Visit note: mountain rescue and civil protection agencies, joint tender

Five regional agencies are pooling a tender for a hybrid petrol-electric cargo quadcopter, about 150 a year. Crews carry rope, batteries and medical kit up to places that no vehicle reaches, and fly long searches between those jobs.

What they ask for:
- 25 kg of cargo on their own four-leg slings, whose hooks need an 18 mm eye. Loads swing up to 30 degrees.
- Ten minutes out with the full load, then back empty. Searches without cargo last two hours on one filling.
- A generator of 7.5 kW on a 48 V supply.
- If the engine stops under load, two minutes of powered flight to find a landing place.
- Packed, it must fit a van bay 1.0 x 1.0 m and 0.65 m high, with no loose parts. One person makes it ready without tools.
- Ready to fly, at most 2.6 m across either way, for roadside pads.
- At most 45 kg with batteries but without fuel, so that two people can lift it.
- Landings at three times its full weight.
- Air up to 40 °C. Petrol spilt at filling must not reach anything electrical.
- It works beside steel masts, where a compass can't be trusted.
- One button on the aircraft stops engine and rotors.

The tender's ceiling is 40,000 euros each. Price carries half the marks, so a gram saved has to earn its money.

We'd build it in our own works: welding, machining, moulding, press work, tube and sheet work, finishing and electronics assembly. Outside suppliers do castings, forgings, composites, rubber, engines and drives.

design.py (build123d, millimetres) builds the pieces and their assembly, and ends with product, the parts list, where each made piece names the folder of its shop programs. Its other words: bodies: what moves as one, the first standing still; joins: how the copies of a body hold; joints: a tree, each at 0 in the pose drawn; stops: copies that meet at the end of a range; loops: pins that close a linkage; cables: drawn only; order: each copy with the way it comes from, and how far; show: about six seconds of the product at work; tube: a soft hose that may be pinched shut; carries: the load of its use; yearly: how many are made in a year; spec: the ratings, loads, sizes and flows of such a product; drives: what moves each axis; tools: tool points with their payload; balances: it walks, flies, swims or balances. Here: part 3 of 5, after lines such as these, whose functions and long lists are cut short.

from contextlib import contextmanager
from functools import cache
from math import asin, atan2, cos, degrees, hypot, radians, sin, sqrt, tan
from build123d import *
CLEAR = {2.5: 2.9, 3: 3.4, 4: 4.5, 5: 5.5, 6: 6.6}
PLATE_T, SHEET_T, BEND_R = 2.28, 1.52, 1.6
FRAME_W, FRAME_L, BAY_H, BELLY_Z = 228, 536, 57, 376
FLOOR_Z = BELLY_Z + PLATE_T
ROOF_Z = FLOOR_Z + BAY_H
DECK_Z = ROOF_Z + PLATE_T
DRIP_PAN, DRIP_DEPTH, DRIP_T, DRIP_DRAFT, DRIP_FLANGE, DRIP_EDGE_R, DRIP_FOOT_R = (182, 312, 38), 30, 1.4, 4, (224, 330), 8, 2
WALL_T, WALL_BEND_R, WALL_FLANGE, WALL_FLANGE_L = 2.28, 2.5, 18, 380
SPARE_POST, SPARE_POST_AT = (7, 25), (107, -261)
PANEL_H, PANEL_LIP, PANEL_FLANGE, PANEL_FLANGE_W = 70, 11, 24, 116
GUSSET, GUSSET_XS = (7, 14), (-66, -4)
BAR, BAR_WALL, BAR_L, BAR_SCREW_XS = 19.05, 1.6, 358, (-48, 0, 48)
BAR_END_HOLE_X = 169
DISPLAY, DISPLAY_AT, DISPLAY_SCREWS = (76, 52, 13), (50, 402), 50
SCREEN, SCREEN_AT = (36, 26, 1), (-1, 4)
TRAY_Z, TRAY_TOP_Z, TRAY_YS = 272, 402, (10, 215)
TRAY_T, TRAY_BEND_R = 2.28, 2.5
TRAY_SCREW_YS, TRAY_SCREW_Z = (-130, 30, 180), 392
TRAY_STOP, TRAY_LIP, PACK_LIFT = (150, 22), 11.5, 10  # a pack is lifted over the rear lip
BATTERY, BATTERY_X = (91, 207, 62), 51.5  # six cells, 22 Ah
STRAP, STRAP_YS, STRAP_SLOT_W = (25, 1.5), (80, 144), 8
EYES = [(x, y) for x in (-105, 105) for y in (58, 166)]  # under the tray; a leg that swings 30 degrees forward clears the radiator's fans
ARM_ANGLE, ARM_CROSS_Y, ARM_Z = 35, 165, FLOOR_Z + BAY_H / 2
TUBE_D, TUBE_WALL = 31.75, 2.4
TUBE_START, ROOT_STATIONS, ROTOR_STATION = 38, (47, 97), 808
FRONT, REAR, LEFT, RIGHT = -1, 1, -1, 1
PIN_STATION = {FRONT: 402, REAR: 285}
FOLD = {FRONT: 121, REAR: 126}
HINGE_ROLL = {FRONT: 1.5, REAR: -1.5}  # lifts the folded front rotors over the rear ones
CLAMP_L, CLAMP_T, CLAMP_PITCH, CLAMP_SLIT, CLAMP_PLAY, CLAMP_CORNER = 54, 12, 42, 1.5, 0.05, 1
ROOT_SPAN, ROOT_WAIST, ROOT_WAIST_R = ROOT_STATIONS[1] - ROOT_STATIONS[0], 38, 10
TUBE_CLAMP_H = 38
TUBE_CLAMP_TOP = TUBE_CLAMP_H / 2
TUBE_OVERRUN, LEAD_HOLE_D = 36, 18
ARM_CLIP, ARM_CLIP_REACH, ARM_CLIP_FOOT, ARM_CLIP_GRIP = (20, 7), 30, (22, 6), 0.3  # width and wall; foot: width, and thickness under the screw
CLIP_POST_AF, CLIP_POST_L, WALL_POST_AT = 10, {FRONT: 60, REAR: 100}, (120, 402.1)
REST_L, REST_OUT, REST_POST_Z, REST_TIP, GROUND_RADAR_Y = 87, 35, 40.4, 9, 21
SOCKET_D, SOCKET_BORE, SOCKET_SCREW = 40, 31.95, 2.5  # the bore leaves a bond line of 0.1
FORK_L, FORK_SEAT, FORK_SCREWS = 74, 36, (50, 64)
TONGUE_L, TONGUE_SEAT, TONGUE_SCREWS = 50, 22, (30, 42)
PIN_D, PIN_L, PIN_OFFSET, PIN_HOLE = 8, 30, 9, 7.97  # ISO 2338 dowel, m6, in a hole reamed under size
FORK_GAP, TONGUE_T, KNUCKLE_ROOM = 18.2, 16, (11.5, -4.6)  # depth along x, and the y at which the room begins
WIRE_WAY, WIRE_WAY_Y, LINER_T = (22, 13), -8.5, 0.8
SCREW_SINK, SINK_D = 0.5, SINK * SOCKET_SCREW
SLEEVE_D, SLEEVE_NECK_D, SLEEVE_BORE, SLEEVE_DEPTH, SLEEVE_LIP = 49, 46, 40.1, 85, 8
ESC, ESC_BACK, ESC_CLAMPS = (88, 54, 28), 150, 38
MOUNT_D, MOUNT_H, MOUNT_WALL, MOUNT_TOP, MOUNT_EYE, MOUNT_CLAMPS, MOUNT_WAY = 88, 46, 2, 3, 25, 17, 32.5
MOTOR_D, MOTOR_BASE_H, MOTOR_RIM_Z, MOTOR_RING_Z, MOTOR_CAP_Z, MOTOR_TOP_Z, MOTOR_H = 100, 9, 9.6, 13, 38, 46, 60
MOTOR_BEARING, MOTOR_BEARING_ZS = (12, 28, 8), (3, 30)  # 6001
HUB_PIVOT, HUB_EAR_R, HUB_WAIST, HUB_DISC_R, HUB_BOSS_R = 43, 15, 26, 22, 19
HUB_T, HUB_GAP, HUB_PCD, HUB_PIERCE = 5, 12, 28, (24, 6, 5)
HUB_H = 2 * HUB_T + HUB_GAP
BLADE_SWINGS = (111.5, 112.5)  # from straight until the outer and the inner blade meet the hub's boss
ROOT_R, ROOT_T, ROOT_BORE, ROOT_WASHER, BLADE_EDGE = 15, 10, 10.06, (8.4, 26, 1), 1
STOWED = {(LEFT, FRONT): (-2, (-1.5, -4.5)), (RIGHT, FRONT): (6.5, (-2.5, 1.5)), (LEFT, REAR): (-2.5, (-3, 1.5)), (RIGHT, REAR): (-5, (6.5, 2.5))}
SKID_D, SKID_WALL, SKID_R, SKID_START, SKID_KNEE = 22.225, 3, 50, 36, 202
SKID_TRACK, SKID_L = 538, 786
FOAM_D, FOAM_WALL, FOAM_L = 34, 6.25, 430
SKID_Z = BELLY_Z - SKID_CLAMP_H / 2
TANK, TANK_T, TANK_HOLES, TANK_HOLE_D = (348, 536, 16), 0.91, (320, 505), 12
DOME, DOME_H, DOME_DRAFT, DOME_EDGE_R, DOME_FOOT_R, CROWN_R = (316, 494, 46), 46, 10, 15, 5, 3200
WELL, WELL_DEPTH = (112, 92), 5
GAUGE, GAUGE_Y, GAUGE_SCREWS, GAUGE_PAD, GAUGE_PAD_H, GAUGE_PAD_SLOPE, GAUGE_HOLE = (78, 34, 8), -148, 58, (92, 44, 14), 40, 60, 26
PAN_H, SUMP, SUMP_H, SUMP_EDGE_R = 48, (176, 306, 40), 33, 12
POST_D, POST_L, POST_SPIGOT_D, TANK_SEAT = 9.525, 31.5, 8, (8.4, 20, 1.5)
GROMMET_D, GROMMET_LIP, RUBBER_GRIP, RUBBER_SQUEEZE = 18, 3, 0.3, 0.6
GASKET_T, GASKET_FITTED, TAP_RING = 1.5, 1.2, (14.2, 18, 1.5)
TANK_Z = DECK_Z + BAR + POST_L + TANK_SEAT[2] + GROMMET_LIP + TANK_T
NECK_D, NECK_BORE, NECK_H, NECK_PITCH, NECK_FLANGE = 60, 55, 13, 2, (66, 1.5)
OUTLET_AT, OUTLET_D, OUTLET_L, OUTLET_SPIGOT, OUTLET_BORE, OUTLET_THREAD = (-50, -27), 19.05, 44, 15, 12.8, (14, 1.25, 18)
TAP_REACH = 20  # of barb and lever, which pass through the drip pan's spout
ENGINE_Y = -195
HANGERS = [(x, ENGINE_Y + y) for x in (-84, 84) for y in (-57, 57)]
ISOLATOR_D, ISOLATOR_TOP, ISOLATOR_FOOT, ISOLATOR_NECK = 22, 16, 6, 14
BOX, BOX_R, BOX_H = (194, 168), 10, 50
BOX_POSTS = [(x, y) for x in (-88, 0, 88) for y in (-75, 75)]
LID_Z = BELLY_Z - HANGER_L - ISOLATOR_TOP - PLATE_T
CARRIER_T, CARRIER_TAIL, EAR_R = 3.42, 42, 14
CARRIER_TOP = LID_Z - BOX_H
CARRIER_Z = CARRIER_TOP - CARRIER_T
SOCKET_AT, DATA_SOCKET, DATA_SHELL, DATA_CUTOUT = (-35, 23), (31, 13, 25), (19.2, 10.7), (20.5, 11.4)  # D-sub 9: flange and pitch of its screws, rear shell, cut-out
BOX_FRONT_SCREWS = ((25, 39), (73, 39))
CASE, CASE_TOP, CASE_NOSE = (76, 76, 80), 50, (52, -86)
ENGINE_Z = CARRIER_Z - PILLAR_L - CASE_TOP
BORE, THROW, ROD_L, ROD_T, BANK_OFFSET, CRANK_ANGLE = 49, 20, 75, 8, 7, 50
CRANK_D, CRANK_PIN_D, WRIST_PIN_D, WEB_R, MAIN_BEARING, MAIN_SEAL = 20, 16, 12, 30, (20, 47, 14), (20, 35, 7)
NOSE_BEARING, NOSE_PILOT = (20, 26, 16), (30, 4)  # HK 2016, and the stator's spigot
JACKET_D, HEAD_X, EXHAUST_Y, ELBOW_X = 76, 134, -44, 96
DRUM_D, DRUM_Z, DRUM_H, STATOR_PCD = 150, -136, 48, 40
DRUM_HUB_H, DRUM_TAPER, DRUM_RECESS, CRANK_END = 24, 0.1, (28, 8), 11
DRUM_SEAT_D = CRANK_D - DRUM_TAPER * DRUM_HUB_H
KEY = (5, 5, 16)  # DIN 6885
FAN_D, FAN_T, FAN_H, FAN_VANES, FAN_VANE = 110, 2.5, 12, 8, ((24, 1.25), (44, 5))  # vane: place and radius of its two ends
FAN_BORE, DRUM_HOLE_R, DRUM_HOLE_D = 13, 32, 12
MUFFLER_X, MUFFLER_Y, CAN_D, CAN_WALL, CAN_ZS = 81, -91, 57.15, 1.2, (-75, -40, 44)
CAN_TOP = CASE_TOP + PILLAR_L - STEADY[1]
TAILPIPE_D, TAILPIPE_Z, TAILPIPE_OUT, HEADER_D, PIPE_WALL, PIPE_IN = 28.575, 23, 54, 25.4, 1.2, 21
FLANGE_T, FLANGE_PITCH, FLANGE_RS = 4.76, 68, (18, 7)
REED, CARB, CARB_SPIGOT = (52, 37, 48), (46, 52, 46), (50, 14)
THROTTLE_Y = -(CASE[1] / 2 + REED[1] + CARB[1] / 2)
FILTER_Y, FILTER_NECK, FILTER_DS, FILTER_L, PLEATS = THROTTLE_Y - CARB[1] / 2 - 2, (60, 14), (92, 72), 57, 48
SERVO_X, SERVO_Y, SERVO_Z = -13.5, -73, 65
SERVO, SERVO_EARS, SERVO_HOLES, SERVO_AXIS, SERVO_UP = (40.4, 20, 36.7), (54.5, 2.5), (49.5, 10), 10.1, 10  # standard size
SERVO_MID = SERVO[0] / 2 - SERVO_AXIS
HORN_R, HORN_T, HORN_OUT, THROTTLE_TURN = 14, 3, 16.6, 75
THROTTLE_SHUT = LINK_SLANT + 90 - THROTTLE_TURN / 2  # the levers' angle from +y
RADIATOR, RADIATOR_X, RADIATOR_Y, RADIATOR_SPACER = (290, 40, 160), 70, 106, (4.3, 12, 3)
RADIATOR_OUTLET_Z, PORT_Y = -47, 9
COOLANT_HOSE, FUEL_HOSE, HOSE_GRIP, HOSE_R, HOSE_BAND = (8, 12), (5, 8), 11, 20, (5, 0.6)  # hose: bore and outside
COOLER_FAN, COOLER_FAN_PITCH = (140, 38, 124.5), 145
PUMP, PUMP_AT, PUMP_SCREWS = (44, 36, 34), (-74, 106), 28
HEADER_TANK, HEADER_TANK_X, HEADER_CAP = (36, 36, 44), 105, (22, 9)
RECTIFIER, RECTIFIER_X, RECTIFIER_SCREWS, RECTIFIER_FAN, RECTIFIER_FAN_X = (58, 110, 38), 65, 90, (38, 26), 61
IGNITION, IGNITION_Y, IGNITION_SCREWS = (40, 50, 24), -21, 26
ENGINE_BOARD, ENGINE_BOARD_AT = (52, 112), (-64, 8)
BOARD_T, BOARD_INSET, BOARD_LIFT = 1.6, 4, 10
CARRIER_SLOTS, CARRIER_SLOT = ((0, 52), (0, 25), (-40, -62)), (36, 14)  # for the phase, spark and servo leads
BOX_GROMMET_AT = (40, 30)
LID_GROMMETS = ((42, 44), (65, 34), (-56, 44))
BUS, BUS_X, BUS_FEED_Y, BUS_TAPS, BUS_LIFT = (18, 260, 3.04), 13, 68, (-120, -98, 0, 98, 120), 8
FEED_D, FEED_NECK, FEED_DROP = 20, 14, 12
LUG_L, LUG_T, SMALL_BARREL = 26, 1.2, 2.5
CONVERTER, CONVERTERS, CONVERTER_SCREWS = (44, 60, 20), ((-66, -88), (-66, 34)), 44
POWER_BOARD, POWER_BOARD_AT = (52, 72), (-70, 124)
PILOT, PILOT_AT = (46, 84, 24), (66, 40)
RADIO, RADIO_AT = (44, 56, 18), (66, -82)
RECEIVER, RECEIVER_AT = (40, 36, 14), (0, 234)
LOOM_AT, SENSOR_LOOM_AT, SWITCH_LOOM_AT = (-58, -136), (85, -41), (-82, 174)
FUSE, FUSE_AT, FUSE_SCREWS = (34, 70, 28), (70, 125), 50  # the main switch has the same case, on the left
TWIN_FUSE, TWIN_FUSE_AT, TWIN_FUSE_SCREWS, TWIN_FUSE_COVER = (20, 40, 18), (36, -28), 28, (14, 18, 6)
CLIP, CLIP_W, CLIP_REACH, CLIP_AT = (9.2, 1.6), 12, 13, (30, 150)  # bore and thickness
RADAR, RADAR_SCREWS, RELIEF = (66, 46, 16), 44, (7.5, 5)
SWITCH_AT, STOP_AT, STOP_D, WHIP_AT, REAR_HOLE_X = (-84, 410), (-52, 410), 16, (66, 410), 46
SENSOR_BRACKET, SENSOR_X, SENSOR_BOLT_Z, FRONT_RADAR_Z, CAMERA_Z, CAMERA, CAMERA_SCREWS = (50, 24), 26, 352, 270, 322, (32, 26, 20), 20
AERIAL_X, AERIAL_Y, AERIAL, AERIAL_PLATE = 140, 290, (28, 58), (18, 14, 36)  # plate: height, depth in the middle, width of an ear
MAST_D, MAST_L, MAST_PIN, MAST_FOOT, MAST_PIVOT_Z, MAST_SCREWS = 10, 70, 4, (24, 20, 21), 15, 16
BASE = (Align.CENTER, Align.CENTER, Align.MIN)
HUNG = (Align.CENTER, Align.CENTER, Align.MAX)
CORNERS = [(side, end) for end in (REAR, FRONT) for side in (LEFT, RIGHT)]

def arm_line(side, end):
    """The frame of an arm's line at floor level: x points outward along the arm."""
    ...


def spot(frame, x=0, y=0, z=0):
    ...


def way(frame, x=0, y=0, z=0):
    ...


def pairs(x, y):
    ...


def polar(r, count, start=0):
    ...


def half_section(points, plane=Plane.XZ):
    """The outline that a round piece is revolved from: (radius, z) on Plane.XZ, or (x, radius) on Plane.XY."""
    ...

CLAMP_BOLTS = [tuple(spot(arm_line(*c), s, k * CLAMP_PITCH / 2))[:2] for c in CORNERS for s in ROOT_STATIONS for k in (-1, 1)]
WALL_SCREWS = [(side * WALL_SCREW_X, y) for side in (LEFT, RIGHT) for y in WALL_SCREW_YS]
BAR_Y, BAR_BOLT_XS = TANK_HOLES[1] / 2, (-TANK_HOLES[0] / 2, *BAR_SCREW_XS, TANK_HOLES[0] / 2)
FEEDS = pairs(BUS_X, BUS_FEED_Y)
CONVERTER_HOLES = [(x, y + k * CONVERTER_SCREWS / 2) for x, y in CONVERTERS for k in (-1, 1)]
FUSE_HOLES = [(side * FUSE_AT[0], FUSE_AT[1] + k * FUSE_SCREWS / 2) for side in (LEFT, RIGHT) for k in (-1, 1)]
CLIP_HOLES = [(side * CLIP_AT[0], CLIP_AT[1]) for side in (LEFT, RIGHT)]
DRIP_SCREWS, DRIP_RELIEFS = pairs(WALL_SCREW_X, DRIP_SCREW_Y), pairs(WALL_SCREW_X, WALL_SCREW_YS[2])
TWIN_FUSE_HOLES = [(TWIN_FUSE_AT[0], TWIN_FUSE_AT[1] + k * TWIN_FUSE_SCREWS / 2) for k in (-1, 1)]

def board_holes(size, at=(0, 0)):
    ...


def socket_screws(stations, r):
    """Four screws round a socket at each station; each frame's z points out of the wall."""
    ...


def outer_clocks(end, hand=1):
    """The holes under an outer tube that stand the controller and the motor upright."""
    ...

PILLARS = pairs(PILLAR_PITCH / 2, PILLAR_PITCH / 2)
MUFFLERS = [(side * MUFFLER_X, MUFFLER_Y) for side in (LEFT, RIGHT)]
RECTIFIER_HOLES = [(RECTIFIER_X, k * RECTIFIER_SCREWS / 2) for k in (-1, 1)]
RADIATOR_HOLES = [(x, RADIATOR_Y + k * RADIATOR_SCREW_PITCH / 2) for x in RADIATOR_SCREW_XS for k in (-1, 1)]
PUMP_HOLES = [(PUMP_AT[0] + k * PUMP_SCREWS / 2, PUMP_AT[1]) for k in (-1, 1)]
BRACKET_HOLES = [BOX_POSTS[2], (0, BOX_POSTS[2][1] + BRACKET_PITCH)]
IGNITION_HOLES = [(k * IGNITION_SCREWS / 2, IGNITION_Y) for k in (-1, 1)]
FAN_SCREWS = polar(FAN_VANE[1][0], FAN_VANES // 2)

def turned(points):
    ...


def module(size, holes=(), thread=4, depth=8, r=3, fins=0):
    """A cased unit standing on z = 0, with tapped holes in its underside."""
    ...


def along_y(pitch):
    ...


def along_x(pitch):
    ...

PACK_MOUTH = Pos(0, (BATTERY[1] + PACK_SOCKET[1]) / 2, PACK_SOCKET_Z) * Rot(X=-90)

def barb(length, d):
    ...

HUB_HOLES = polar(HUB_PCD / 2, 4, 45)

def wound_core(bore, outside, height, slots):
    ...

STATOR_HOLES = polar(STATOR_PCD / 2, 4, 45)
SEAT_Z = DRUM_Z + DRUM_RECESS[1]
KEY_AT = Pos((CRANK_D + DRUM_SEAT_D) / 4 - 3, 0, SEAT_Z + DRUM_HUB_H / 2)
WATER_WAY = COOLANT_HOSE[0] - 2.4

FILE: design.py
@cache
def make_filter_element():
    start, end = FILTER_NECK[1] + 9, FILTER_NECK[1] + FILTER_L - 7
    with BuildPart() as element:
        for z, d in ((start, FILTER_DS[0] - 2), (end, FILTER_DS[1])):
            with BuildSketch(Plane.XY.offset(z)):
                Polygon(*[p for tip, root in zip(polar(d / 2, PLEATS), polar(d / 2 - 5, PLEATS, 180 / PLEATS)) for p in (tip, root)], align=None)
        loft(ruled=True)
        revolve(half_section([(0, start), (FILTER_DS[0] / 2 - 9, start), (FILTER_DS[1] / 2 - 9, end - 2), (24, end - 2), (9, end - 16), (0, end - 16)]), Axis.Z, mode=Mode.SUBTRACT)
        for z, r in ((end - 13, 8), (end, 22)):  # the inner cone
            with BuildSketch(Plane.XY.offset(z)):
                Polygon(*[p for tip, root in zip(polar(r, PLEATS // 2), polar(0.82 * r, PLEATS // 2, 360 / PLEATS)) for p in (tip, root)], align=None)
        loft(ruled=True, mode=Mode.SUBTRACT)
    return element.part


@cache
def make_filter_cap():
    r = FILTER_DS[1] / 2 + 1
    return turned([(22, 0), (r, 0), (r, 5), (r - 2, 7), (23.5, 7), (22, 5.5)])


@cache
def make_filter_button():
    return turned([(0, 0), (4, 0), (4, 12), (2.5, 14), (0, 14)])


@cache
def make_alternator_stator():
    """It hangs under the crankcase's nose at z = 0."""
    with BuildPart() as stator:
        with Locations((0, 0, -41)):
            add(wound_core(54, DRUM_D - 18, 36, 36))
        Cylinder(31, 5, align=HUNG)
        Hole(NOSE_PILOT[0] / 2)
        with Locations(*STATOR_HOLES):
            Hole(CLEAR[5] / 2, 5)
    return stator.part


@cache
def make_alternator_rotor():
    """A steel drum lined with magnets; z = 0 is its underside."""
    r, (recess_d, seat) = DRUM_D / 2, DRUM_RECESS
    with BuildPart() as drum:
        revolve(half_section([(recess_d / 2, 0), (r - 3, 0), (r, 3), (r, DRUM_H), (r - 3, DRUM_H), (r - 3, DRUM_H - 4), (r - 8.4, DRUM_H - 4), (r - 8.4, 4), (19, 4), (19, seat + 4), (16, seat + 8),
                              (16, seat + DRUM_HUB_H), (CRANK_D / 2, seat + DRUM_HUB_H), (DRUM_SEAT_D / 2, seat), (recess_d / 2, seat)]), Axis.Z)
        with PolarLocations(DRUM_HOLE_R, FAN_VANES, 180 / FAN_VANES):
            Cylinder(DRUM_HOLE_D / 2, 4, align=BASE, mode=Mode.SUBTRACT)
        with Locations(*[(x, y, 4) for x, y in FAN_SCREWS]):
            Hole(4 / 2, 4)
        Box(KEY_AT.position.X + KEY[0] + 0.3, KEY[1], seat + DRUM_HUB_H, align=(Align.MIN, Align.CENTER, Align.MIN), mode=Mode.SUBTRACT)
    return drum.part


RADIATOR_TOP = CARRIER_Z - RADIATOR_SPACER[2]
RADIATOR_TAPS = [(x - RADIATOR_X, y - RADIATOR_Y) for x, y in RADIATOR_HOLES]
COOLER_FAN_TAPS = [(middle + x, z - RADIATOR[2] / 2) for middle, _ in along_x(COOLER_FAN_PITCH) for x, z in pairs(COOLER_FAN[2] / 2, COOLER_FAN[2] / 2)]
RADIATOR_INLET = Pos(ELBOW_X - RADIATOR_X, 1 - RADIATOR[1] / 2, ENGINE_Z - BANK_OFFSET - JACKET_D / 2 - 13 - RADIATOR_TOP) * Rot(X=90)
RADIATOR_OUTLET = Pos(1 - RADIATOR[0] / 2, PORT_Y, RADIATOR_OUTLET_Z) * Rot(Y=-90)


@cache
def make_radiator():
    """It hangs from z = 0."""
    w, t, h = RADIATOR
    with BuildPart() as radiator:
        Box(w, t, h, align=HUNG)
        with Locations(*[(x, k * t / 2, -h / 2) for x, _ in along_x(COOLER_FAN_PITCH) for k in (-1, 1)]):
            with GridLocations(8, 1, 10, 1):
                Box(4, 8, h - 30, mode=Mode.SUBTRACT)
        with Locations((HEADER_TANK_X, 0, -1)):  # header tank and pressure cap: the top of the circuit, in the open beside the frame
            Box(*HEADER_TANK, align=BASE)
            Cylinder(HEADER_CAP[0] / 2, HEADER_TANK[2] + HEADER_CAP[1], align=BASE)
        with Locations(*RADIATOR_TAPS):
            Hole(4 / 2, 11)
        with Locations(*[Pos(x, t / 2, z) * Rot(X=90) for x, z in COOLER_FAN_TAPS]):
            Hole(4 / 2, 9)
        with Locations((0, 0, -h / 2 - 5)):  # its tubes and tanks
            Box(w - 6, t - 20, h - 16, mode=Mode.SUBTRACT)
        with Locations(RADIATOR_INLET, RADIATOR_OUTLET):
            add(turned(barb(13, COOLANT_HOSE[0])))
            Hole(WATER_WAY / 2, 10)
    return radiator.part


@cache
def make_radiator_fan():
    size, t, pitch = COOLER_FAN
    with BuildPart() as fan:
        with BuildSketch():
            RectangleRounded(size, size, 6)
            Circle(size / 2 - 3, mode=Mode.SUBTRACT)
            Circle(30)
            with PolarLocations(48, 7):
                Rectangle(42, 2)
            with Locations(*pairs(pitch / 2, pitch / 2)):
                Circle(CLEAR[4] / 2, mode=Mode.SUBTRACT)
        extrude(amount=t)
        with BuildSketch(Plane.XY.offset(t)):  # finger guard
            for r in (60, 52, 44, 36):
                Circle(r + 0.8)
                Circle(r - 0.8, mode=Mode.SUBTRACT)
        extrude(amount=-1.6)
    return fan.part


@cache
def make_coolant_pump():
    with BuildPart() as pump:
        add(module(PUMP, along_x(PUMP_SCREWS), r=2))
        with Locations(Pos(-PUMP[0] / 2, 0, 20) * Rot(Y=90)):
            with Locations(*along_y(2 * PORT_Y)):
                Hole(WATER_WAY / 2, 6)
            with Locations((0, 0, 3)):  # the impeller's room
                Cylinder(11, 8, align=BASE, mode=Mode.SUBTRACT)
    return pump.part


# Where each copy goes, in the order of assembly
# Screws without a nylon nut go in with threadlocker, which is not listed among the joins

places, bodies, joins, joints, benches = {}, {"frame": []}, [], [], [[]]
UP, DOWN, AHEAD, ASTERN, EAST, WEST = map(Vector, ((0, 0, 1), (0, 0, -1), (0, -1, 0), (0, 1, 0), (1, 0, 0), (-1, 0, 0)))
FLIP = Rot(X=180)


def listed(v):
    return [round(c, 4) for c in v]


def copy_of(piece, frame, body="frame"):
    places.setdefault(piece, []).append(frame)
    name = f"{piece}-{len(places[piece])}"
    bodies.setdefault(body, []).append(name)
    return name


def step(names, come, travel, **more):
    benches[-1].append({"put": names, "from": listed(come), "travel": travel, **more} if benches[-1] else {"put": names})


def put(piece, frames, come=None, travel=40, body="frame", **more):
    """Puts copies of a piece; each comes down its own z unless another way is given."""
    names, ways = [], {}
    for frame in [frames] if isinstance(frames, Location) else frames:
        names.append(copy_of(piece, frame, body))
        ways.setdefault(tuple(listed(way(frame, z=1) if come is None else come)), []).append(names[-1])
    for direction, batch in ways.items():
        step(batch, direction, travel, **more)
    return names


def put_by(piece, frames, body="frame", **how):
    """Puts copies that have no straight way in."""
    names = [copy_of(piece, frame, body) for frame in frames]
    benches[-1].append({"put": names, **how})
    return names


def put_unit(parts, come, travel=60, body="frame"):
    """Puts the parts (piece, frame) or (piece, frame, body) of one bought unit."""
    names = [copy_of(*(*part, body)[:3]) for part in parts]
    step(names, come, travel)
    return names


@contextmanager
def bench(name, come, travel):
    """What is put inside is built aside, and then fitted as one."""
    benches.append([])
    yield
    steps = benches.pop()
    benches[-1].append({"group": name, "steps": steps})
    step([f"@{name}"], come, travel)


def join(how, names, others):
    joins.extend([a, b, how] for a, b in zip(names, others * len(names) if len(others) == 1 else others))


def joint(name, kind, on, moves, at, axis, **more):
    joints.append({"name": name, "type": kind, "on": on, "moves": moves, "at": listed(at), "axis": listed(axis), **more})


def over(points, z, base=Location()):
    return [base * Pos(x, y, z) for x, y in points]


def under(points, z, base=Location()):
    return [base * Pos(x, y, z) * FLIP for x, y in points]


def facing(origin, z_dir, x_dir):
    return Plane(origin, x_dir=x_dir, z_dir=z_dir).location

class Arm:
    """The frames of one folded arm."""

    def __init__(self, side, end):
        self.side, self.end = side, end
        self.name = f"{'front' if end == FRONT else 'rear'} {'left' if side == LEFT else 'right'}"
        self.hand = -side * end  # 1: it folds anticlockwise, and its rotor turns clockwise
        self.reach = ROTOR_STATION - PIN_STATION[end]
        self.line = arm_line(side, end) * Pos(0, 0, ARM_Z)
        roll = HINGE_ROLL[end] if self.hand > 0 else 180 - HINGE_ROLL[end]
        self.fork = self.line * Pos(PIN_STATION[end], 0, 0) * Rot(X=roll)
        self.tongue = self.folded(FOLD[end])
        self.upright = self.tongue * Rot(X=-roll)
        self.esc = self.upright * Pos(self.reach - ESC_BACK, 0, TUBE_CLAMP_TOP)
        self.rest = self.esc * Pos(0, 0, -TUBE_CLAMP_H) * Rot(Z=0 if side == RIGHT else 180)
        self.motor = self.upright * Pos(self.reach, 0, TUBE_CLAMP_TOP + MOUNT_TOP)
        self.parked = self.reach - ESC_BACK - ESC_CLAMPS - CLAMP_T / 2 - SLEEVE_LIP
        self.arm, self.sleeve, self.rotor = (f"{self.name} {part}" for part in ("arm", "sleeve", "rotor"))
        self.open = {f"{self.name} fold": -FOLD[end]}
        if end == REAR:
            self.open = {self.name.replace("rear", "front") + " fold": -FOLD[FRONT], **self.open}

    def folded(self, angle):
        return self.fork * Pos(0, PIN_OFFSET, 0) * Rot(Z=angle) * Pos(0, -PIN_OFFSET, 0)


ARMS, clips = [Arm(*corner) for corner in CORNERS], {}
COLLAR = Rot(Y=90) * Rot(Z=90)  # a clamp round a tube along x, with its bolts upright


def build_clip(side, end, foot, body):
    """The clip that stops and holds a folded arm, on a post that stands on a sheet; foot's z points to the arm's tube, and its x along it."""
    post, head = "Long clip post" if end == REAR else "Short clip post", foot * Pos(0, 0, CLIP_POST_L[end])
    put(post, foot, body=body)
    sheet, washer = (WALL_T, 1.2) if end == REAR else (SHEET_T, 1)
    put("Large washer M5" if end == REAR else "Washer M5", foot * Pos(0, 0, -sheet) * FLIP, travel=10, body=body)
    put("Button screw M5x12", foot * Pos(0, 0, -sheet - washer) * FLIP, travel=15, body=body)
    clips[side, end] = put("Arm clip", head, body=body)[0]
    put("Button screw M5x12", head * Pos(0, 0, ARM_CLIP_FOOT[1]), travel=50, body=body)


def build_rest(a):
    with bench(f"{a.name} rest", way(a.upright, z=-1), 70):
        put("Arm rest", a.rest, body=a.arm)
        build_clip(a.side, FRONT, a.rest * Pos(0, REST_OUT, REST_POST_Z) * Rot(X=-90), a.arm)
        if a.side == RIGHT:  # half a metre clear of the cargo once the arm is open
            put("Radar", a.rest * Pos(0, GROUND_RADAR_Y, -SHEET_T) * FLIP, body=a.arm)
            put("Button screw M4x8", over(along_x(RADAR_SCREWS), 0, a.rest * Pos(0, GROUND_RADAR_Y, 0)), body=a.arm)


def build_arm(a):
    out, up, kind = way(a.tongue, x=1), way(a.upright, z=1), "Front" if a.end == FRONT else "Rear"
    a.tongues = put("Hinge tongue", a.tongue, body=a.arm)
    for turn in (Location(), FLIP):
        join("press", put("Hinge bush", a.tongue * Pos(0, PIN_OFFSET, 0) * turn * Pos(0, 0, TONGUE_T / 2), travel=30, body=a.arm), a.tongues)
    join("glue", put("Hinge liner", a.tongue * Pos(0, WIRE_WAY_Y, 0) * Rot(Y=-90), travel=35, body=a.arm), a.tongues)
    tube_at = a.tongue * Rot(X=0 if a.hand > 0 else 180)
    a.tubes = put(f"{kind} outer tube" if a.hand > 0 else f"Mirrored {kind.lower()} outer tube", tube_at, out, 40, a.arm)
    join("glue", a.tubes, a.tongues)
    put("Countersunk screw M2.5x6", [a.tongue * at for at in socket_screws(TONGUE_SCREWS, SOCKET_D / 2 - SCREW_SINK)], travel=15, body=a.arm)
    with bench(f"{a.name} lock", out, ESC_BACK + 200):
        sleeve = a.tongue * Pos(a.parked, 0, 0) * Rot(Y=90)
        a.sleeves = put("Lock sleeve", sleeve, body=a.sleeve)
        a.rings = put("Sleeve O-ring", sleeve * Pos(0, 0, SLEEVE_LIP / 2), travel=15, body=a.sleeve)
    put("Tube plug", a.upright * Pos(a.reach + TUBE_OVERRUN, 0, 0) * Rot(Y=90), body=a.arm)
    for middle, half, clock in zip((a.reach - ESC_BACK, a.reach), (ESC_CLAMPS, MOUNT_CLAMPS), outer_clocks(a.end, a.hand)):
        stations = [a.upright * Pos(middle + k * half, 0, 0) * FLIP * COLLAR for k in (-1, 1)]
        rest = a.end == REAR and middle < a.reach
        if middle < a.reach:
            collars = [put("Tube clamp", s, out, ESC_BACK + 100, a.arm)[0] for s in stations]
            join("glue", put("Lead liner", a.upright * Pos(middle, 0, TUBE_CLAMP_TOP - 10), travel=12, body=a.arm), a.tubes)
            put("Speed controller", a.esc, body=a.arm)
        else:
            with bench(f"{a.name} mount", out, 100):
                put("Motor mount", a.motor, body=a.arm)
                collars = put("Tube clamp", stations, -up, 60, a.arm)
            put("Bright screw M4x12", a.upright * Pos(a.reach + MOUNT_D / 2, 0, 0) * Rot(Y=90), body=a.arm)
            a.hub = a.motor * Rot(Z=90 + STOWED[a.side, a.end][0])
            a.motor_parts = put_unit([("Motor base", a.motor), ("Motor bell", a.hub, a.rotor), ("Motor stator", a.motor * Pos(0, 0, 12)),
                                      ("Magnet ring", a.hub * Pos(0, 0, MOTOR_RING_Z), a.rotor), ("Bell rim", a.hub * Pos(0, 0, MOTOR_RIM_Z), a.rotor),
                                      *[("Motor bearing", a.motor * Pos(0, 0, z)) for z in MOTOR_BEARING_ZS]], up, body=a.arm)
        put("Countersunk screw M3x5", tube_at * clock * Pos(0, 0, TUBE_CLAMP_TOP - TUBE_D / 2), travel=15, body=a.arm)
        if rest:
            build_rest(a)
        bolts = under([(middle + x, y) for x, y in pairs(half, CLAMP_PITCH / 2)], -TUBE_CLAMP_TOP - SHEET_T * rest, a.upright)
        put("Cap screw M5x50" if rest or middle == a.reach else "Cap screw M5x45", bolts, travel=60, body=a.arm)
        join("clamp", collars, a.tubes)
    with bench(f"{a.name} root", way(a.fork * Rot(Z=FOLD[a.end] / 2), x=-1), 40):
        a.forks = put("Hinge fork", a.fork)
        join("glue", put("Hinge liner", a.fork * Pos(0, WIRE_WAY_Y, 0) * Rot(Y=90), travel=35), a.forks)
        a.roots = put(f"{kind} inner tube", a.fork, way(a.fork, x=-1), 50)
        join("press", put("Tube bush", a.line * Pos(TUBE_START, 0, 0) * Rot(Y=-90), travel=12), a.roots)
        join("glue", a.roots, a.forks)
        put("Countersunk screw M2.5x6", [a.fork * at for at in socket_screws([-x for x in FORK_SCREWS], SOCKET_D / 2 - SCREW_SINK)], travel=15)
    join("press", put("Hinge pin", a.fork * Pos(0, PIN_OFFSET, -PIN_L / 2)), a.forks)
    first = dict(list(a.open.items())[:-1])
    # Open, the sleeve locks the fold; folded, the tube lies in its clip and leaves it at about 40 N.
    joint(f"{a.name} fold", "hinge", "frame", a.arm, spot(a.fork, 0, PIN_OFFSET), way(a.fork, z=1), range=[-FOLD[a.end], 0], holds_by=[clips[a.side, a.end], a.tubes[0]],
          **({"after": first} if first else {}))
    joint(f"{a.name} lock", "turn-slide", a.arm, a.sleeve, spot(a.tongue, a.parked), -out, range=[0, a.parked - TONGUE_L], after=a.open, holds_by=[a.rings[0], a.tubes[0]])


def build_propeller(a):
    hub, up, spread = a.hub * Pos(0, 0, MOTOR_H), way(a.hub, z=1), {}
    piece = "Clockwise blade" if a.hand > 0 else "Anticlockwise blade"
    pivots = [(a.hand * HUB_PIVOT * k, 0) for k in (-1, 1)]
    with bench(f"{a.name} propeller", up, 60):
        put("Hub", hub, body=a.rotor)
        washers = put("Blade washer", over(pivots, HUB_T, hub), body=a.rotor)
        for (x, _), which, swing, most, washer in [*zip(pivots, ("outer", "inner"), STOWED[a.side, a.end][1], BLADE_SWINGS, washers)][::-1]:
            body, root = f"{a.name} {which} blade", hub * Pos(x, 0, HUB_T + HUB_GAP / 2) * Rot(Z=90 + swing)
            with bench(body, up, 40):
                wing = put(piece, root, body=body)
                join("glue", put("Blade bush", root * Pos(0, 0, -ROOT_T / 2), body=body), wing)
            straight = (90 if x < 0 else -90) - swing
            spread[f"{body} pivot"] = straight
            joint(f"{body} pivot", "hinge", a.rotor, body, root.position, up, range=sorted((0, straight + (most if x < 0 else -most))), after=a.open, holds_by=[washer, wing[0]])
        put("Blade washer", over(pivots, HUB_T + HUB_GAP - ROOT_WASHER[2], hub), body=a.rotor)
        put("Hub plate", hub * Pos(0, 0, HUB_T + HUB_GAP), body=a.rotor)
        put("Blade screw", over(pivots, HUB_H, hub), body=a.rotor)
        put("Washer M6", under(pivots, 0, hub), body=a.rotor)
        put("Lock nut M6", under(pivots, -1.6, hub), body=a.rotor)
    put("Button screw M4x30", over(HUB_HOLES, HUB_H, hub), body=a.rotor)
    a.spread = spread
    joint(a.rotor, "hinge", a.arm, a.rotor, a.motor.position, up, after={**a.open, **spread})


def build_floor():
    floor = put("Bottom plate", Pos(0, 0, BELLY_Z))
    put("Feed-through", over(FEEDS, FLOOR_Z))
    put("Feed-through nut", under(FEEDS, BELLY_Z))
    put("Loom grommet", over([LOOM_AT, SENSOR_LOOM_AT, SWITCH_LOOM_AT], BELLY_Z))
    for side, piece in ((LEFT, "Main switch"), (RIGHT, "Fuse holder")):
        put(piece, Pos(side * FUSE_AT[0], FUSE_AT[1], BELLY_Z) * Rot(Y=180))
    put("Button screw M4x8", over(FUSE_HOLES, FLOOR_Z))
    put("Cable clip", [Pos(x, y, BELLY_Z) * Rot(Z=180 * (x > 0)) for x, y in CLIP_HOLES], DOWN)
    put("Button screw M4x10", under(CLIP_HOLES, BELLY_Z - CLIP[1]))
    put("Lock nut M4", over(CLIP_HOLES, FLOOR_Z))
    put("Spare post", Pos(*SPARE_POST_AT, BELLY_Z) * FLIP)
    put("Button screw M4x8", Pos(*SPARE_POST_AT, FLOOR_Z))
    top = FLOOR_Z + BUS_LIFT + BUS[2]
    for side, pole in ((LEFT, "minus"), (RIGHT, "plus")):
        with bench(f"{pole} bar", UP, 20):
            bar = put("Bus bar", Pos(side * BUS_X, 0, FLOOR_Z + BUS_LIFT))
            join("press", put("Clinch nut M5", under([(side * BUS_X, y) for y in BUS_TAPS], FLOOR_Z + BUS_LIFT), travel=10), bar)
    put("Button screw M6x10", over(FEEDS, top))
    for side in (LEFT, RIGHT):
        for y in BUS_TAPS:
            heading = 90 if y > 0 else -90
            lugs[side, y] = Pos(side * BUS_X, y, top) * Rot(Z=heading - (side * heading / 2 if abs(y) == BUS_TAPS[3] else 0))
        lugs[side, "generator"] = Pos(side * BUS_X, -BUS_FEED_Y, BELLY_Z - FEED_DROP) * Rot(Z=-90) * FLIP
        lugs[side, "battery"] = Pos(side * BUS_X, BUS_FEED_Y, BELLY_Z - FEED_DROP) * Rot(Z=90 - side * 50) * FLIP
    feeds = [at for key, at in lugs.items() if key[1] not in BUS_TAPS]
    put("Cable lug M6", feeds)
    washers = put("Washer M6", [at * Pos(0, 0, LUG_T) for at in feeds])
    put("Button screw M6x10", [at * Pos(0, 0, LUG_T + 1.6) for at in feeds])
    join("press", put("Terminal cap", [at * Pos(0, 0, LUG_T) for at in feeds]), washers)
    put("Twin fuse holder", Pos(*TWIN_FUSE_AT, FLOOR_Z))
    put("Converter", over(CONVERTERS, FLOOR_Z))
    put("Button screw M4x8", under(CONVERTER_HOLES + TWIN_FUSE_HOLES, BELLY_Z))
    mount_board("Power board", POWER_BOARD, Pos(*POWER_BOARD_AT, FLOOR_Z), PLATE_T)
    for piece, at in (("Flight controller", PILOT_AT), ("Radio", RADIO_AT), ("Satellite receiver", RECEIVER_AT)):
        join("glue", put(piece, Pos(*at, FLOOR_Z)), floor)  # on double-sided damping tape
    for side in (LEFT, RIGHT):
        x = side * FRAME_W / 2
        with bench(f"{'left' if side == LEFT else 'right'} wall", UP, 70):
            wall = put("Side wall", Pos(x, 0, ARM_Z) * Rot(Y=0 if side == RIGHT else 180))
            screws, pan_screws = ([p for p in holes if p[0] * side > 0] for holes in (WALL_SCREWS, DRIP_SCREWS))
            join("press", put("Clinch nut M4", over(screws, FLOOR_Z + WALL_T) + under(screws + pan_screws, ROOF_Z - WALL_T), travel=10), wall)
            join("press", put("Clinch nut M4", [facing((x - side * WALL_T, y, TRAY_SCREW_Z), (-side, 0, 0), (0, 1, 0)) for y in TRAY_SCREW_YS], travel=30), wall)
            build_clip(side, REAR, facing((x, *WALL_POST_AT), (side, 0, 0), (0, 1, 0)), "frame")
    put("Button screw M4x8", under(WALL_SCREWS, BELLY_Z))


def connect_bars():
    """The lugs go on once the arms' leads are in."""
    put("Cable lug M5", [at for (_, y), at in lugs.items() if y in BUS_TAPS and y])
    put("Small cable lug M5", [lugs[side, 0] for side in (LEFT, RIGHT)])
    for piece, z in (("Washer M5", LUG_T), ("Button screw M5x8", LUG_T + 1)):
        put(piece, [at * Pos(0, 0, z) for (_, y), at in lugs.items() if y in BUS_TAPS])


def mount_board(piece, size, at, plate):
    holes = board_holes(size)
    put("Board standoff", over(holes, 0, at))
    put("Button screw M3x6" if plate < 3 else "Button screw M3x8", under(holes, -plate, at))
    put(piece, at * Pos(0, 0, BOARD_LIFT))
    put("Button screw M3x5", over(holes, BOARD_LIFT + BOARD_T, at))


def build_panels():
    for end, piece in ((FRONT, "Front panel"), (REAR, "Rear panel")):
        at = Pos(0, end * FRAME_L / 2, ROOF_Z) * Rot(Z=0 if end == FRONT else 180)
        face = at * Pos(0, 0, -ROOF_Z) * Rot(X=90)  # x across, y up from the floor, z out of the panel
        with bench(piece.lower(), Vector(0, end, 0), 40):
            panel = put(piece, at)
            if end == FRONT:
                join("weld", put("Panel gusset", [face * Pos(x, ROOF_Z - PANEL_H + SHEET_T, 0) * Rot(Y=-90) for x in GUSSET_XS], AHEAD), panel)  # TIG tacks
            join("press", put("Clinch nut M5", under([(x, FRAME_L / 2 - BAR_Y) for x in BAR_SCREW_XS], -SHEET_T, at), travel=10), panel)
            if end == FRONT:
                display = face * Pos(*DISPLAY_AT, 0)
                case, screen = put_unit([("Display case", display), ("Display screen", display * Pos(*SCREEN_AT, DISPLAY[2]))], AHEAD)
                join("glue", [screen], [case])  # as sold
                put("Button screw M3x6", under([(x, -16) for x, _ in along_x(DISPLAY_SCREWS)], -SHEET_T, display))
            else:
                put("Radar", face * Pos(0, ARM_Z - 6, 0))
                put("Button screw M4x8", under(along_x(RADAR_SCREWS), -SHEET_T, face * Pos(0, ARM_Z - 6, 0)))
                put("Ignition switch", face * Pos(*SWITCH_AT, -SHEET_T), AHEAD)
                put("Panel nut", face * Pos(*SWITCH_AT, 0))
                put("Stop button", face * Pos(*STOP_AT, 0))
                put("Stop button nut", face * Pos(*STOP_AT, -SHEET_T) * FLIP)
                put("Panel grommet", face * Pos(REAR_HOLE_X, ARM_Z + 10, -SHEET_T))
                put("Radio aerial", face * Pos(*WHIP_AT, 0))
                put("Panel nut", face * Pos(*WHIP_AT, -SHEET_T) * FLIP)


def build_skids():
    for side in (LEFT, RIGHT):
        turn = Rot(Z=0 if side == RIGHT else 180)
        with bench(f"{'left' if side == LEFT else 'right'} skid", DOWN, 60):
            skid = put("Skid", turn)
            join("press", put_by("Skid sleeve", [turn * Pos(SKID_TRACK / 2, FOAM_L / 2, FOAM_D / 2) * Rot(X=90)], along=skid[0]), skid)
            for end, s in [(end, s) for s in ROOT_STATIONS[::-1] for end in (FRONT, REAR)]:
                line = arm_line(side, end)
                join("clamp", put("Skid clamp", line * Pos(s, 0, SKID_Z) * COLLAR, way(line, x=-1), s - SKID_START + CLAMP_T), skid)
            join("press", put("Skid plug", [arm_line(side, end) * Pos(SKID_START, 0, SKID_Z) * Rot(Y=-90) for end in (FRONT, REAR)], travel=15), skid)
    put("Cap screw M5x90", over(CLAMP_BOLTS, DECK_Z), travel=100)


ENGINE = Pos(0, ENGINE_Y, ENGINE_Z)
GENERATOR = Pos(0, ENGINE_Y, 0)
CRANK = ENGINE * Rot(Z=CRANK_ANGLE)
BANKS = {RIGHT: ENGINE, LEFT: ENGINE * Rot(Y=180)}
SERVO_AT = ENGINE * facing((SERVO_X, SERVO_Y, SERVO_Z), (-1, 0, 0), (0, -1, 0))
LEVER = facing((0, 0, 0), (-1, 0, 0), (0, cos(radians(THROTTLE_SHUT)), sin(radians(THROTTLE_SHUT))))
HORN, THROTTLE = ENGINE * Pos(SERVO_X, SERVO_Y, SERVO_Z) * LEVER, ENGINE * Pos(0, THROTTLE_Y, 0) * LEVER
FUEL_FILTER_AT = ENGINE * Pos(CARB[0] / 2 + 8, THROTTLE_Y + 4, 20)
LINK_PINS = [HORN * Pos(HORN_R, 0, HORN_OUT), THROTTLE * Pos(HORN_R, 0, HORN_OUT - SERVO_X)]
PUMP_PORTS = [GENERATOR * facing((PUMP_AT[0] - PUMP[0] / 2, PUMP_AT[1] + y, CARRIER_TOP + 20), (-1, 0, 0), (0, 1, 0)) for y in (-PORT_Y, PORT_Y)]
loops, lugs, barbs, hoses = [], {}, {}, {}


def build_engine():
    parts = [("Crankcase", ENGINE), ("Crankshaft", CRANK, "crankshaft"), ("Carburettor", ENGINE * Pos(0, THROTTLE_Y, 0)), ("Throttle", THROTTLE, "throttle"),
             ("Fuel filter", FUEL_FILTER_AT), ("Nose bearing", ENGINE * Pos(0, 0, CASE_NOSE[1]))]
    joint("crankshaft", "hinge", "frame", "crankshaft", ENGINE.position, UP)
    lean = degrees(atan2(THROW * sin(radians(CRANK_ANGLE)), sqrt(ROD_L ** 2 - (THROW * sin(radians(CRANK_ANGLE))) ** 2)))
    for side, bank in BANKS.items():
        name = "left" if side == LEFT else "right"
        rod = CRANK * Pos(side * THROW, 0, -side * BANK_OFFSET) * Rot(Z=(0 if side == RIGHT else 180) - CRANK_ANGLE - lean)
        wrist = spot(rod, ROD_L)
        head = bank * Pos(HEAD_X, 0, -BANK_OFFSET)
        parts += [("Cylinder", bank), ("Connecting rod", rod, f"{name} rod"), ("Piston", Pos(wrist) * Rot(Z=0 if side == RIGHT else 180), f"{name} piston"), ("Spark plug", head * Rot(Y=90)),
                  ("Plug cap", Pos(spot(head, 26)) * Rot(Z=0 if side == RIGHT else 180)),
                  ("Main bearing", bank * Pos(0, 0, 23)), ("Crank seal", bank * Pos(0, 0, 24 + MAIN_BEARING[2]))]
        for level in (-1, 1):
            elbow = ENGINE * Pos(side * ELBOW_X, 0, level * JACKET_D / 2 - side * BANK_OFFSET) * Rot(Y=0 if level > 0 else 180)
            parts.append(("Hose elbow", elbow))
            barbs[side, level] = f"Hose elbow-{sum(part[0] == 'Hose elbow' for part in parts)}", spot(elbow, 0, 22, 13), ASTERN
        joint(f"{name} big end", "hinge", "crankshaft", f"{name} rod", rod.position, UP)
        joint(f"{name} piston", "slide", "frame", f"{name} piston", wrist, (side, 0, 0), range=[ROD_L - THROW - abs(wrist.X), ROD_L + THROW - abs(wrist.X)])
        loops.append({"between": [f"{name} rod", f"{name} piston"], "at": listed(wrist), "axis": [0, 0, 1]})
    put_unit(parts, DOWN)
    put("Alternator stator", ENGINE * Pos(0, 0, CASE_NOSE[1]), DOWN, 90)
    put("Cap screw M5x16", under(STATOR_HOLES, CASE_NOSE[1] - 5, ENGINE), travel=70)
    put_by("Key", [CRANK * KEY_AT], "crankshaft", path=[listed(way(CRANK, x=8)), [0, 0, -50]])
    put("Alternator rotor", CRANK * Pos(0, 0, DRUM_Z), DOWN, 70, "crankshaft")
    put("Crank washer", CRANK * Pos(0, 0, SEAT_Z) * FLIP, body="crankshaft")
    put("Crank nut", CRANK * Pos(0, 0, SEAT_Z - 2.5) * FLIP, body="crankshaft")
    put("Cooling fan", CRANK * Pos(0, 0, DRUM_Z - FAN_H), DOWN, body="crankshaft")
    put("Countersunk screw M4x16", under(FAN_SCREWS, DRUM_Z - FAN_H, CRANK), body="crankshaft")


def build_muffler(side):
    at = ENGINE * Pos(side * MUFFLER_X, MUFFLER_Y, 0)
    flange = ENGINE * Pos(side * MUFFLER_X, EXHAUST_Y, 0) * Rot(X=90)
    with bench(f"{'left' if side == LEFT else 'right'} muffler", AHEAD, 80):  # TIG welded
        baffle = put("Muffler baffle", at * Pos(0, 0, CAN_ZS[1] - SHEET_T))
        join("weld", put("Muffler divider", at * Pos(0, SHEET_T / 2, CAN_ZS[1]) * Rot(X=90), UP), baffle)
        can = put("Muffler can", at, travel=110)
        skirt = put("Muffler skirt", at * Pos(0, 0, CAN_ZS[0]), DOWN)
        join("weld", can + skirt, baffle)
        header = put("Header pipe", at * Pos(0, PIPE_IN, 0) * Rot(X=-90))
        join("weld", header + put("Tailpipe", at * Pos(0, -PIPE_IN, TAILPIPE_Z) * Rot(X=90)), can)
        join("weld", put("Muffler top", at * Pos(0, 0, CAN_ZS[2])), can)
        join("weld", put("Muffler bottom", at * Pos(0, 0, CAN_ZS[0]) * FLIP), skirt)
        join("weld", put("Exhaust flange", flange, ASTERN), header)
        put("Muffler steady", at * Pos(0, 0, CAN_TOP))
    put("Cap screw M5x16", over(along_x(FLANGE_PITCH), FLANGE_T, flange), travel=90)  # the flange is bedded on exhaust paste


def make_hose(name):
    """Bent as it lies; its origin is its first end."""
    (bore, d), corners = hoses[name]
    with BuildPart() as hose:
        with BuildLine() as path:
            points = [p - corners[0] for p in corners]
            FilletPolyline(*points, radius=HOSE_R) if len(points) > 2 else Line(*points)
        with BuildSketch(Plane((0, 0, 0), z_dir=corners[1] - corners[0])):
            Circle(d / 2)
            Circle(bore / 2, mode=Mode.SUBTRACT)
        sweep(path=path.wire())
    return hose.part


def pipe(name, size, clamp, first, corners, last):
    """Leads a hose round its corners from one barb to another; a barb is (copy, tip, direction). A straight one is pushed onto its last barb."""
    ends = [tip - out * HOSE_GRIP for _, tip, out in (first, last)]
    hoses[name] = size, [ends[0], *map(Vector, corners), ends[1]]
    hose = put_by(name, [Pos(ends[0])], in_place="threaded") if corners else put(name, Pos(ends[0]), last[2], 30)
    join("press", [first[0], last[0]], hose)
    bands = [facing(tip - out * (HOSE_GRIP - 3), out, WEST if abs(out.X) < 0.5 else DOWN) for _, tip, out in (first, last)]
    join("clamp", put_by(clamp, bands, in_place="opened"), hose)


def pipe_coolant():
    """From the pump through the left and the right cylinder to the radiator, and back"""
    for k, port in enumerate(PUMP_PORTS):
        barbs["pump", k] = f"Pump elbow-{k + 1}", spot(port, 0, 22, 13), DOWN
    out = lambda key, run: barbs[key][1] + barbs[key][2] * run
    for name, first, corners, last in (
            ("Feed hose", ("pump", 0), [out(("pump", 0), 45), out((LEFT, -1), 45)], (LEFT, -1)),
            ("Cross hose", (LEFT, 1), [out((LEFT, 1), 48), out((RIGHT, 1), 48)], (RIGHT, 1)),
            ("Suction hose", ("radiator", LEFT), [out(("pump", 1), barbs["pump", 1][1].Z - barbs["radiator", LEFT][1].Z)], ("pump", 1))):
        pipe(name, COOLANT_HOSE, "Coolant clamp", barbs[first], corners, barbs[last])


def build_generator_set():
    carrier = put("Carrier plate", GENERATOR * Pos(0, 0, CARRIER_Z))
    walls = put("Box front", GENERATOR * Pos(0, 0, CARRIER_TOP)) + put("Box back", GENERATOR * Pos(0, 0, CARRIER_TOP) * Rot(Z=180))
    join("weld", walls, carrier)  # TIG stitches
    join("weld", walls[:1], walls[1:])
    wall = Pos(0, -BOX[1] / 2, CARRIER_TOP) * Rot(X=90)
    socket = GENERATOR * wall * Pos(*SOCKET_AT, 0)
    put("Box grommet", GENERATOR * Rot(Z=180) * wall * Pos(*BOX_GROMMET_AT, -SHEET_T))
    sockets = put("Data socket", socket)
    put("Button screw M3x5", under(along_x(DATA_SOCKET[2]), -SHEET_T, socket))
    put("Bright screw M3x6", over(BOX_FRONT_SCREWS, 0, GENERATOR * wall))
    put("Lock nut M3", under(BOX_FRONT_SCREWS, -SHEET_T, GENERATOR * wall))
    put("Oval grommet", over(CARRIER_SLOTS, CARRIER_Z, GENERATOR))
    put("Rectifier", GENERATOR * Pos(RECTIFIER_X, 0, CARRIER_TOP), travel=60)
    put("Ignition unit", GENERATOR * Pos(0, IGNITION_Y, CARRIER_TOP), travel=60)
    put_unit([("Coolant pump", GENERATOR * Pos(*PUMP_AT, CARRIER_TOP)), *[("Pump elbow", port) for port in PUMP_PORTS]], UP)
    put("Button screw M4x10", under(RECTIFIER_HOLES + IGNITION_HOLES + PUMP_HOLES, CARRIER_Z, GENERATOR))
    mount_board("Engine board", ENGINE_BOARD, GENERATOR * Pos(*ENGINE_BOARD_AT, CARRIER_TOP), CARRIER_T)
    put("Box post", over(BOX_POSTS, CARRIER_TOP, GENERATOR), travel=60)
    put("Button screw M4x10", under([p for p in BOX_POSTS if p not in BRACKET_HOLES], CARRIER_Z, GENERATOR))
    put("Servo bracket", GENERATOR * Pos(SERVO_X, SERVO_Y + SERVO_MID, CARRIER_Z), DOWN)
    put("Button screw M4x10", under(BRACKET_HOLES, CARRIER_Z - SHEET_T, GENERATOR))
    put("Lock nut M4", over(BRACKET_HOLES[1:], CARRIER_TOP, GENERATOR))
    put_unit([("Servo case", SERVO_AT), ("Servo horn", HORN, "servo horn")], Vector(-1, 0, 0))
    ears = [(x - SERVO_MID, y) for x, y in pairs(SERVO_HOLES[0] / 2, SERVO_HOLES[1] / 2)]
    put("Button screw M3x8", over(ears, SERVO_EARS[1], SERVO_AT))
    put("Lock nut M3", under(ears, -SHEET_T, SERVO_AT), travel=6)
    with bench("engine", DOWN, 80):
        build_engine()
        put("Engine pillar", over(PILLARS, CASE_TOP, ENGINE))
    put("Button screw M6x50", over(PILLARS, CARRIER_TOP, GENERATOR), travel=70)
    middle = (LINK_PINS[0].position + LINK_PINS[1].position) / 2
    put("Throttle link", facing(middle - Vector(0.2, 0, 0), (-1, 0, 0), LINK_PINS[0].position - middle), travel=8, body="link")
    for pin, body in zip(LINK_PINS, ("servo horn", "throttle")):
        put("Link screw", pin * Pos(0, 0, 2), travel=12, body=body)
    joint("throttle servo", "hinge", "frame", "servo horn", HORN.position, (1, 0, 0), range=[0, THROTTLE_TURN])
    joint("link pin", "hinge", "servo horn", "link", LINK_PINS[0].position, (1, 0, 0))
    joint("throttle", "hinge", "frame", "throttle", THROTTLE.position, (1, 0, 0))
    loops.append({"between": ["link", "throttle"], "at": listed(LINK_PINS[1].position), "axis": [1, 0, 0]})
    for side in (LEFT, RIGHT):
        build_muffler(side)
    put("Button screw M6x10", over(MUFFLERS, CARRIER_TOP, GENERATOR))
    air = ENGINE * Pos(0, FILTER_Y, 0) * Rot(X=90)
    tip = FILTER_NECK[1] + FILTER_L - 7
    neck = put_unit([("Filter base", air), ("Filter ring", air * Pos(0, 0, FILTER_NECK[1] + 6)), ("Filter element", air), ("Filter cap", air * Pos(0, 0, tip)),
                     ("Filter button", air * Pos(0, 0, tip - 13)), ("Filter band", air * Pos(0, 0, 2))], AHEAD)
    join("clamp", neck[:1], ["Carburettor-1"])
    core = GENERATOR * Pos(RADIATOR_X, RADIATOR_Y, RADIATOR_TOP)
    for side, port in ((LEFT, RADIATOR_OUTLET), (RIGHT, RADIATOR_INLET)):
        barbs["radiator", side] = "Radiator-1", spot(core * port, z=13), way(port, z=1)
    with bench("radiator", ASTERN, 130):
        put("Radiator", core)
        pipe("Return hose", COOLANT_HOSE, "Coolant clamp", barbs[RIGHT, -1], [], barbs["radiator", RIGHT])
        for x, _ in along_x(COOLER_FAN_PITCH):
            blower = core * Pos(x, RADIATOR[1] / 2, -RADIATOR[2] / 2) * Rot(X=-90)
            put("Radiator fan", blower)
            put("Cap screw M4x45", over(pairs(COOLER_FAN[2] / 2, COOLER_FAN[2] / 2), COOLER_FAN[1], blower), travel=50)
        put("Radiator spacer", over(RADIATOR_TAPS, 0, core))  # they keep its heat out of the box
    put("Button screw M4x16", over(RADIATOR_HOLES, CARRIER_TOP, GENERATOR))
    pipe_coolant()
    join("press", put("Data plug", socket * Pos(0, 0, 6)), sockets)  # held by its sprung contacts
    with bench("lid", UP, 30):
        put("Box lid", GENERATOR * Pos(0, 0, LID_Z))
        put("Lid grommet", over(LID_GROMMETS, LID_Z, GENERATOR))
        put("Isolator", over(HANGERS, LID_Z + PLATE_T))
        put("Hanger post", under(HANGERS, BELLY_Z), UP)
        put("Isolator foot", under(HANGERS, LID_Z))
        put("Large washer M5", under(HANGERS, LID_Z - ISOLATOR_FOOT))
        put("Button screw M5x12", under(HANGERS, LID_Z - ISOLATOR_FOOT - 1.2))
    put("Bright screw M4x12", over(BOX_POSTS, LID_Z + PLATE_T, GENERATOR))

def build_tray():
    with bench("tray", DOWN, 130):
        put("Battery tray", Pos(0, 0, TRAY_Z))
        put("Cargo eye", [Pos(x, y, TRAY_Z) * Rot(Z=90) * FLIP for x, y in EYES])
        put("Washer M6", over(EYES, TRAY_Z + TRAY_T))
        put("Lock nut M6", over(EYES, TRAY_Z + TRAY_T + 1.6))
        cheek = FRAME_W / 2 + TRAY_T
        bracket = Pos(cheek, TRAY_SCREW_YS[0] - SENSOR_BRACKET[1] / 2, 0)
        with bench("front sensors", Vector(1, 0, 0), 30):
            put("Sensor bracket", bracket)
            for piece, z, turn, pitch in (("Radar", FRONT_RADAR_Z, 90, RADAR_SCREWS), ("Camera", CAMERA_Z, 0, CAMERA_SCREWS)):
                at = bracket * Pos(SENSOR_X, 0, z) * Rot(X=90) * Rot(Z=turn)
                put(piece, at)
                put("Button screw M4x8", under(along_x(pitch), -SHEET_T, at))
        bolt = facing((cheek + SHEET_T, TRAY_SCREW_YS[0], SENSOR_BOLT_Z), (1, 0, 0), (0, 1, 0))
        put("Button screw M4x10", bolt)
        put("Lock nut M4", bolt * Pos(0, 0, -SHEET_T - TRAY_T) * FLIP)
    put("Button screw M4x8", bolt * Pos(0, TRAY_SCREW_Z - SENSOR_BOLT_Z, 0), travel=15)
    put("Button screw M4x8", [facing((side * cheek, y, TRAY_SCREW_Z), (side, 0, 0), (0, 1, 0)) for side in (LEFT, RIGHT) for y in TRAY_SCREW_YS if side == LEFT or y > 0], travel=15)


TANK_AT = Pos(0, 0, TANK_Z)
WELL_AT, GAUGE_AT = TANK_AT * Pos(0, 0, DOME_H - WELL_DEPTH), TANK_AT * Pos(0, GAUGE_Y, GAUGE_PAD_H)
BOSS_AT = TANK_AT * Pos(*OUTLET_AT, -PAN_H - SUMP_H)
TAP_AT = BOSS_AT * Pos(0, 0, -OUTLET_L - TAP_RING[2])
MASTS = {LEFT: "left mast", RIGHT: "right mast"}
BATTERY_Y = sum(TRAY_YS) / 2
PACKS = [Pos(side * BATTERY_X, BATTERY_Y, TRAY_Z + TRAY_T) for side in (LEFT, RIGHT)]


def build_aerials():
    """Two aerials give the heading. Raised, they stand above the tank's steel."""
    top = DECK_Z + BAR
    holes = [facing((side * BAR_END_HOLE_X, BAR_Y + BAR / 2, top - BAR / 2), ASTERN, EAST) for side in MASTS]
    put("Crossbar spacer", [at * FLIP for at in holes], ASTERN, 25)
    with bench("satellite aerials", ASTERN, 30):
        put("Aerial plate", Pos(0, BAR_Y + BAR / 2, top))
        for side, name in MASTS.items():
            foot = Pos(side * AERIAL_X, AERIAL_Y, top) * Rot(Z=0 if side == RIGHT else 180)
            mast = foot * Pos(0, 0, MAST_PIVOT_Z) * Rot(Y=-90)
            parts = put_unit([("Mast foot", foot), ("Satellite aerial", mast, name)], UP, 30)
            put("Button screw M3x6", under(along_x(MAST_SCREWS), -SHEET_T, foot))
            joint(name, "hinge", "frame", name, mast.position, way(foot, y=1), range=[0, 90], holds_by=parts)
    put("Button screw M4x30", [at * Pos(0, 0, SHEET_T) for at in holes])
    put("Lock nut M4", [at * Pos(0, 0, -BAR) * FLIP for at in holes])


def build_tank():
    corners = pairs(TANK_HOLES[0] / 2, TANK_HOLES[1] / 2)
    put("Drip pan", Pos(0, 0, DECK_Z + DRIP_T) * Rot(Y=180), UP, 80)
    put("Button screw M4x8", over(DRIP_SCREWS, DECK_Z + DRIP_T))
    for end in (FRONT, REAR):
        with bench(f"{'front' if end == FRONT else 'rear'} crossbar", UP, 40):
            put("Crossbar", Pos(0, end * BAR_Y, DECK_Z + BAR / 2))
            put("Crossbar spacer", over([(x, end * BAR_Y) for x in BAR_BOLT_XS], DECK_Z), DOWN, 25)
            feet = [p for p in corners if p[1] * end > 0]
            put("Tank post", over(feet, DECK_Z + BAR))
            put("Button screw M5x30", under(feet, DECK_Z))
            if end == REAR:
                build_aerials()
    put("Bright screw M5x25", over([(x, end * BAR_Y) for x in BAR_SCREW_XS for end in (FRONT, REAR)], DECK_Z + BAR))
    put("Tank seat washer", over(corners, DECK_Z + BAR + POST_L), travel=20)
    put("Tank ring", over(corners, -TANK_T - GROMMET_LIP - RUBBER_SQUEEZE, TANK_AT), travel=20)
    with bench("tank", UP, 170):  # with its tap shut and the hose off, it lifts out full
        top = put("Tank top", TANK_AT)  # neck, nuts and boss are TIG or projection welded, the flange is seam welded
        join("weld", put("Filler neck", WELL_AT) + put("Weld nut M5", under(along_x(GAUGE_SCREWS), -TANK_T, GAUGE_AT)), top)
        with bench("tank bottom", DOWN, 40):
            bottom = put("Tank bottom", TANK_AT * Rot(Y=180))
            join("weld", put("Outlet boss", BOSS_AT, DOWN), bottom)
        join("weld", bottom, top)
        put("Tap ring", TAP_AT, DOWN, 10)
        tap = put_unit([("Fuel tap", TAP_AT), ("Tap lever", TAP_AT * Pos(0, 0, -30.2), "tap lever")], DOWN)
    put("Tank bush", over(corners, TANK_T, TANK_AT), travel=20)
    put("Tank washer", over(corners, TANK_T + GROMMET_LIP, TANK_AT))
    put("Tank screw M5x12", over(corners, TANK_T + GROMMET_LIP + 1.2, TANK_AT))
    gauge = GAUGE_AT * Pos(0, 0, GASKET_FITTED)
    put("Gauge gasket", GAUGE_AT, travel=10)
    put_unit([("Gauge body", gauge), ("Gauge window", gauge * Pos(0, 0, GAUGE[2]))], UP, 100)  # its float works a dial; it has no lead
    put("Bright screw M5x16", over(along_x(GAUGE_SCREWS), GAUGE[2] - 2, gauge))
    put("Strainer", WELL_AT * Pos(0, 0, NECK_H), travel=80)
    put("Filler cap", WELL_AT, body="filler cap")
    joint("filler cap", "screw", "frame", "filler cap", WELL_AT.position, UP, pitch=NECK_PITCH, range=[0, 1620], comes_out=True)
    joint("fuel tap", "hinge", "frame", "tap lever", TAP_AT.position, UP, range=[-90, 0], holds_by=tap)  # it shuts toward the opening in the left cheek
    outlet, inlet, low, run = spot(TAP_AT, 0, -TAP_REACH, -15), spot(FUEL_FILTER_AT, z=46), LID_Z + 12, BELLY_Z - 17
    route = [outlet + AHEAD * 25, (-32, -125, low), (-32, -222, low), (50, -262, run), (inlet.X, inlet.Y, LID_Z + 8)]  # to the left of the generator's leads, and under the skid clamps
    pipe("Fuel hose", FUEL_HOSE, "Fuel clamp", (tap[0], outlet, AHEAD), route, ("Fuel filter-1", inlet, UP))


build_floor()
for a in ARMS:
    a.clamps = put("Root clamp", a.line * Pos(sum(ROOT_STATIONS) / 2, 0, 0) * COLLAR, UP, 70)
for a in ARMS:
    with bench(a.arm, way(a.line, x=1), 140):
        build_arm(a)
    put("Countersunk screw M3x5", a.line * Pos(sum(ROOT_STATIONS) / 2, 0, ROOT_WAIST / 2))
    join("clamp", a.clamps, a.roots)
connect_bars()
build_panels()
put("Top plate", Pos(0, 0, ROOF_Z))
put("Button screw M4x8", over(WALL_SCREWS, DECK_Z))
build_skids()
build_tray()
with bench("generator set", DOWN, 400):
    build_generator_set()
put("Cap screw M5x16", over(HANGERS, FLOOR_Z), travel=80)
build_tank()
for at in PACKS:
    pack = put_by("Battery", [at], path=[[0, 0, PACK_LIFT], [0, 300, 0]])
    straps = put_by("Battery strap", [Pos(at.position.X, y, TRAY_Z) for y in STRAP_YS], in_place="tied")
    join("tie", straps, pack)  # drawn tight by a buckle
    join("tie", straps, ["Battery tray-1"])  # threaded through two slots, round the tray's floor
    join("press", put("Battery plug", at * PACK_MOUTH), pack)
for a in ARMS:
    build_propeller(a)
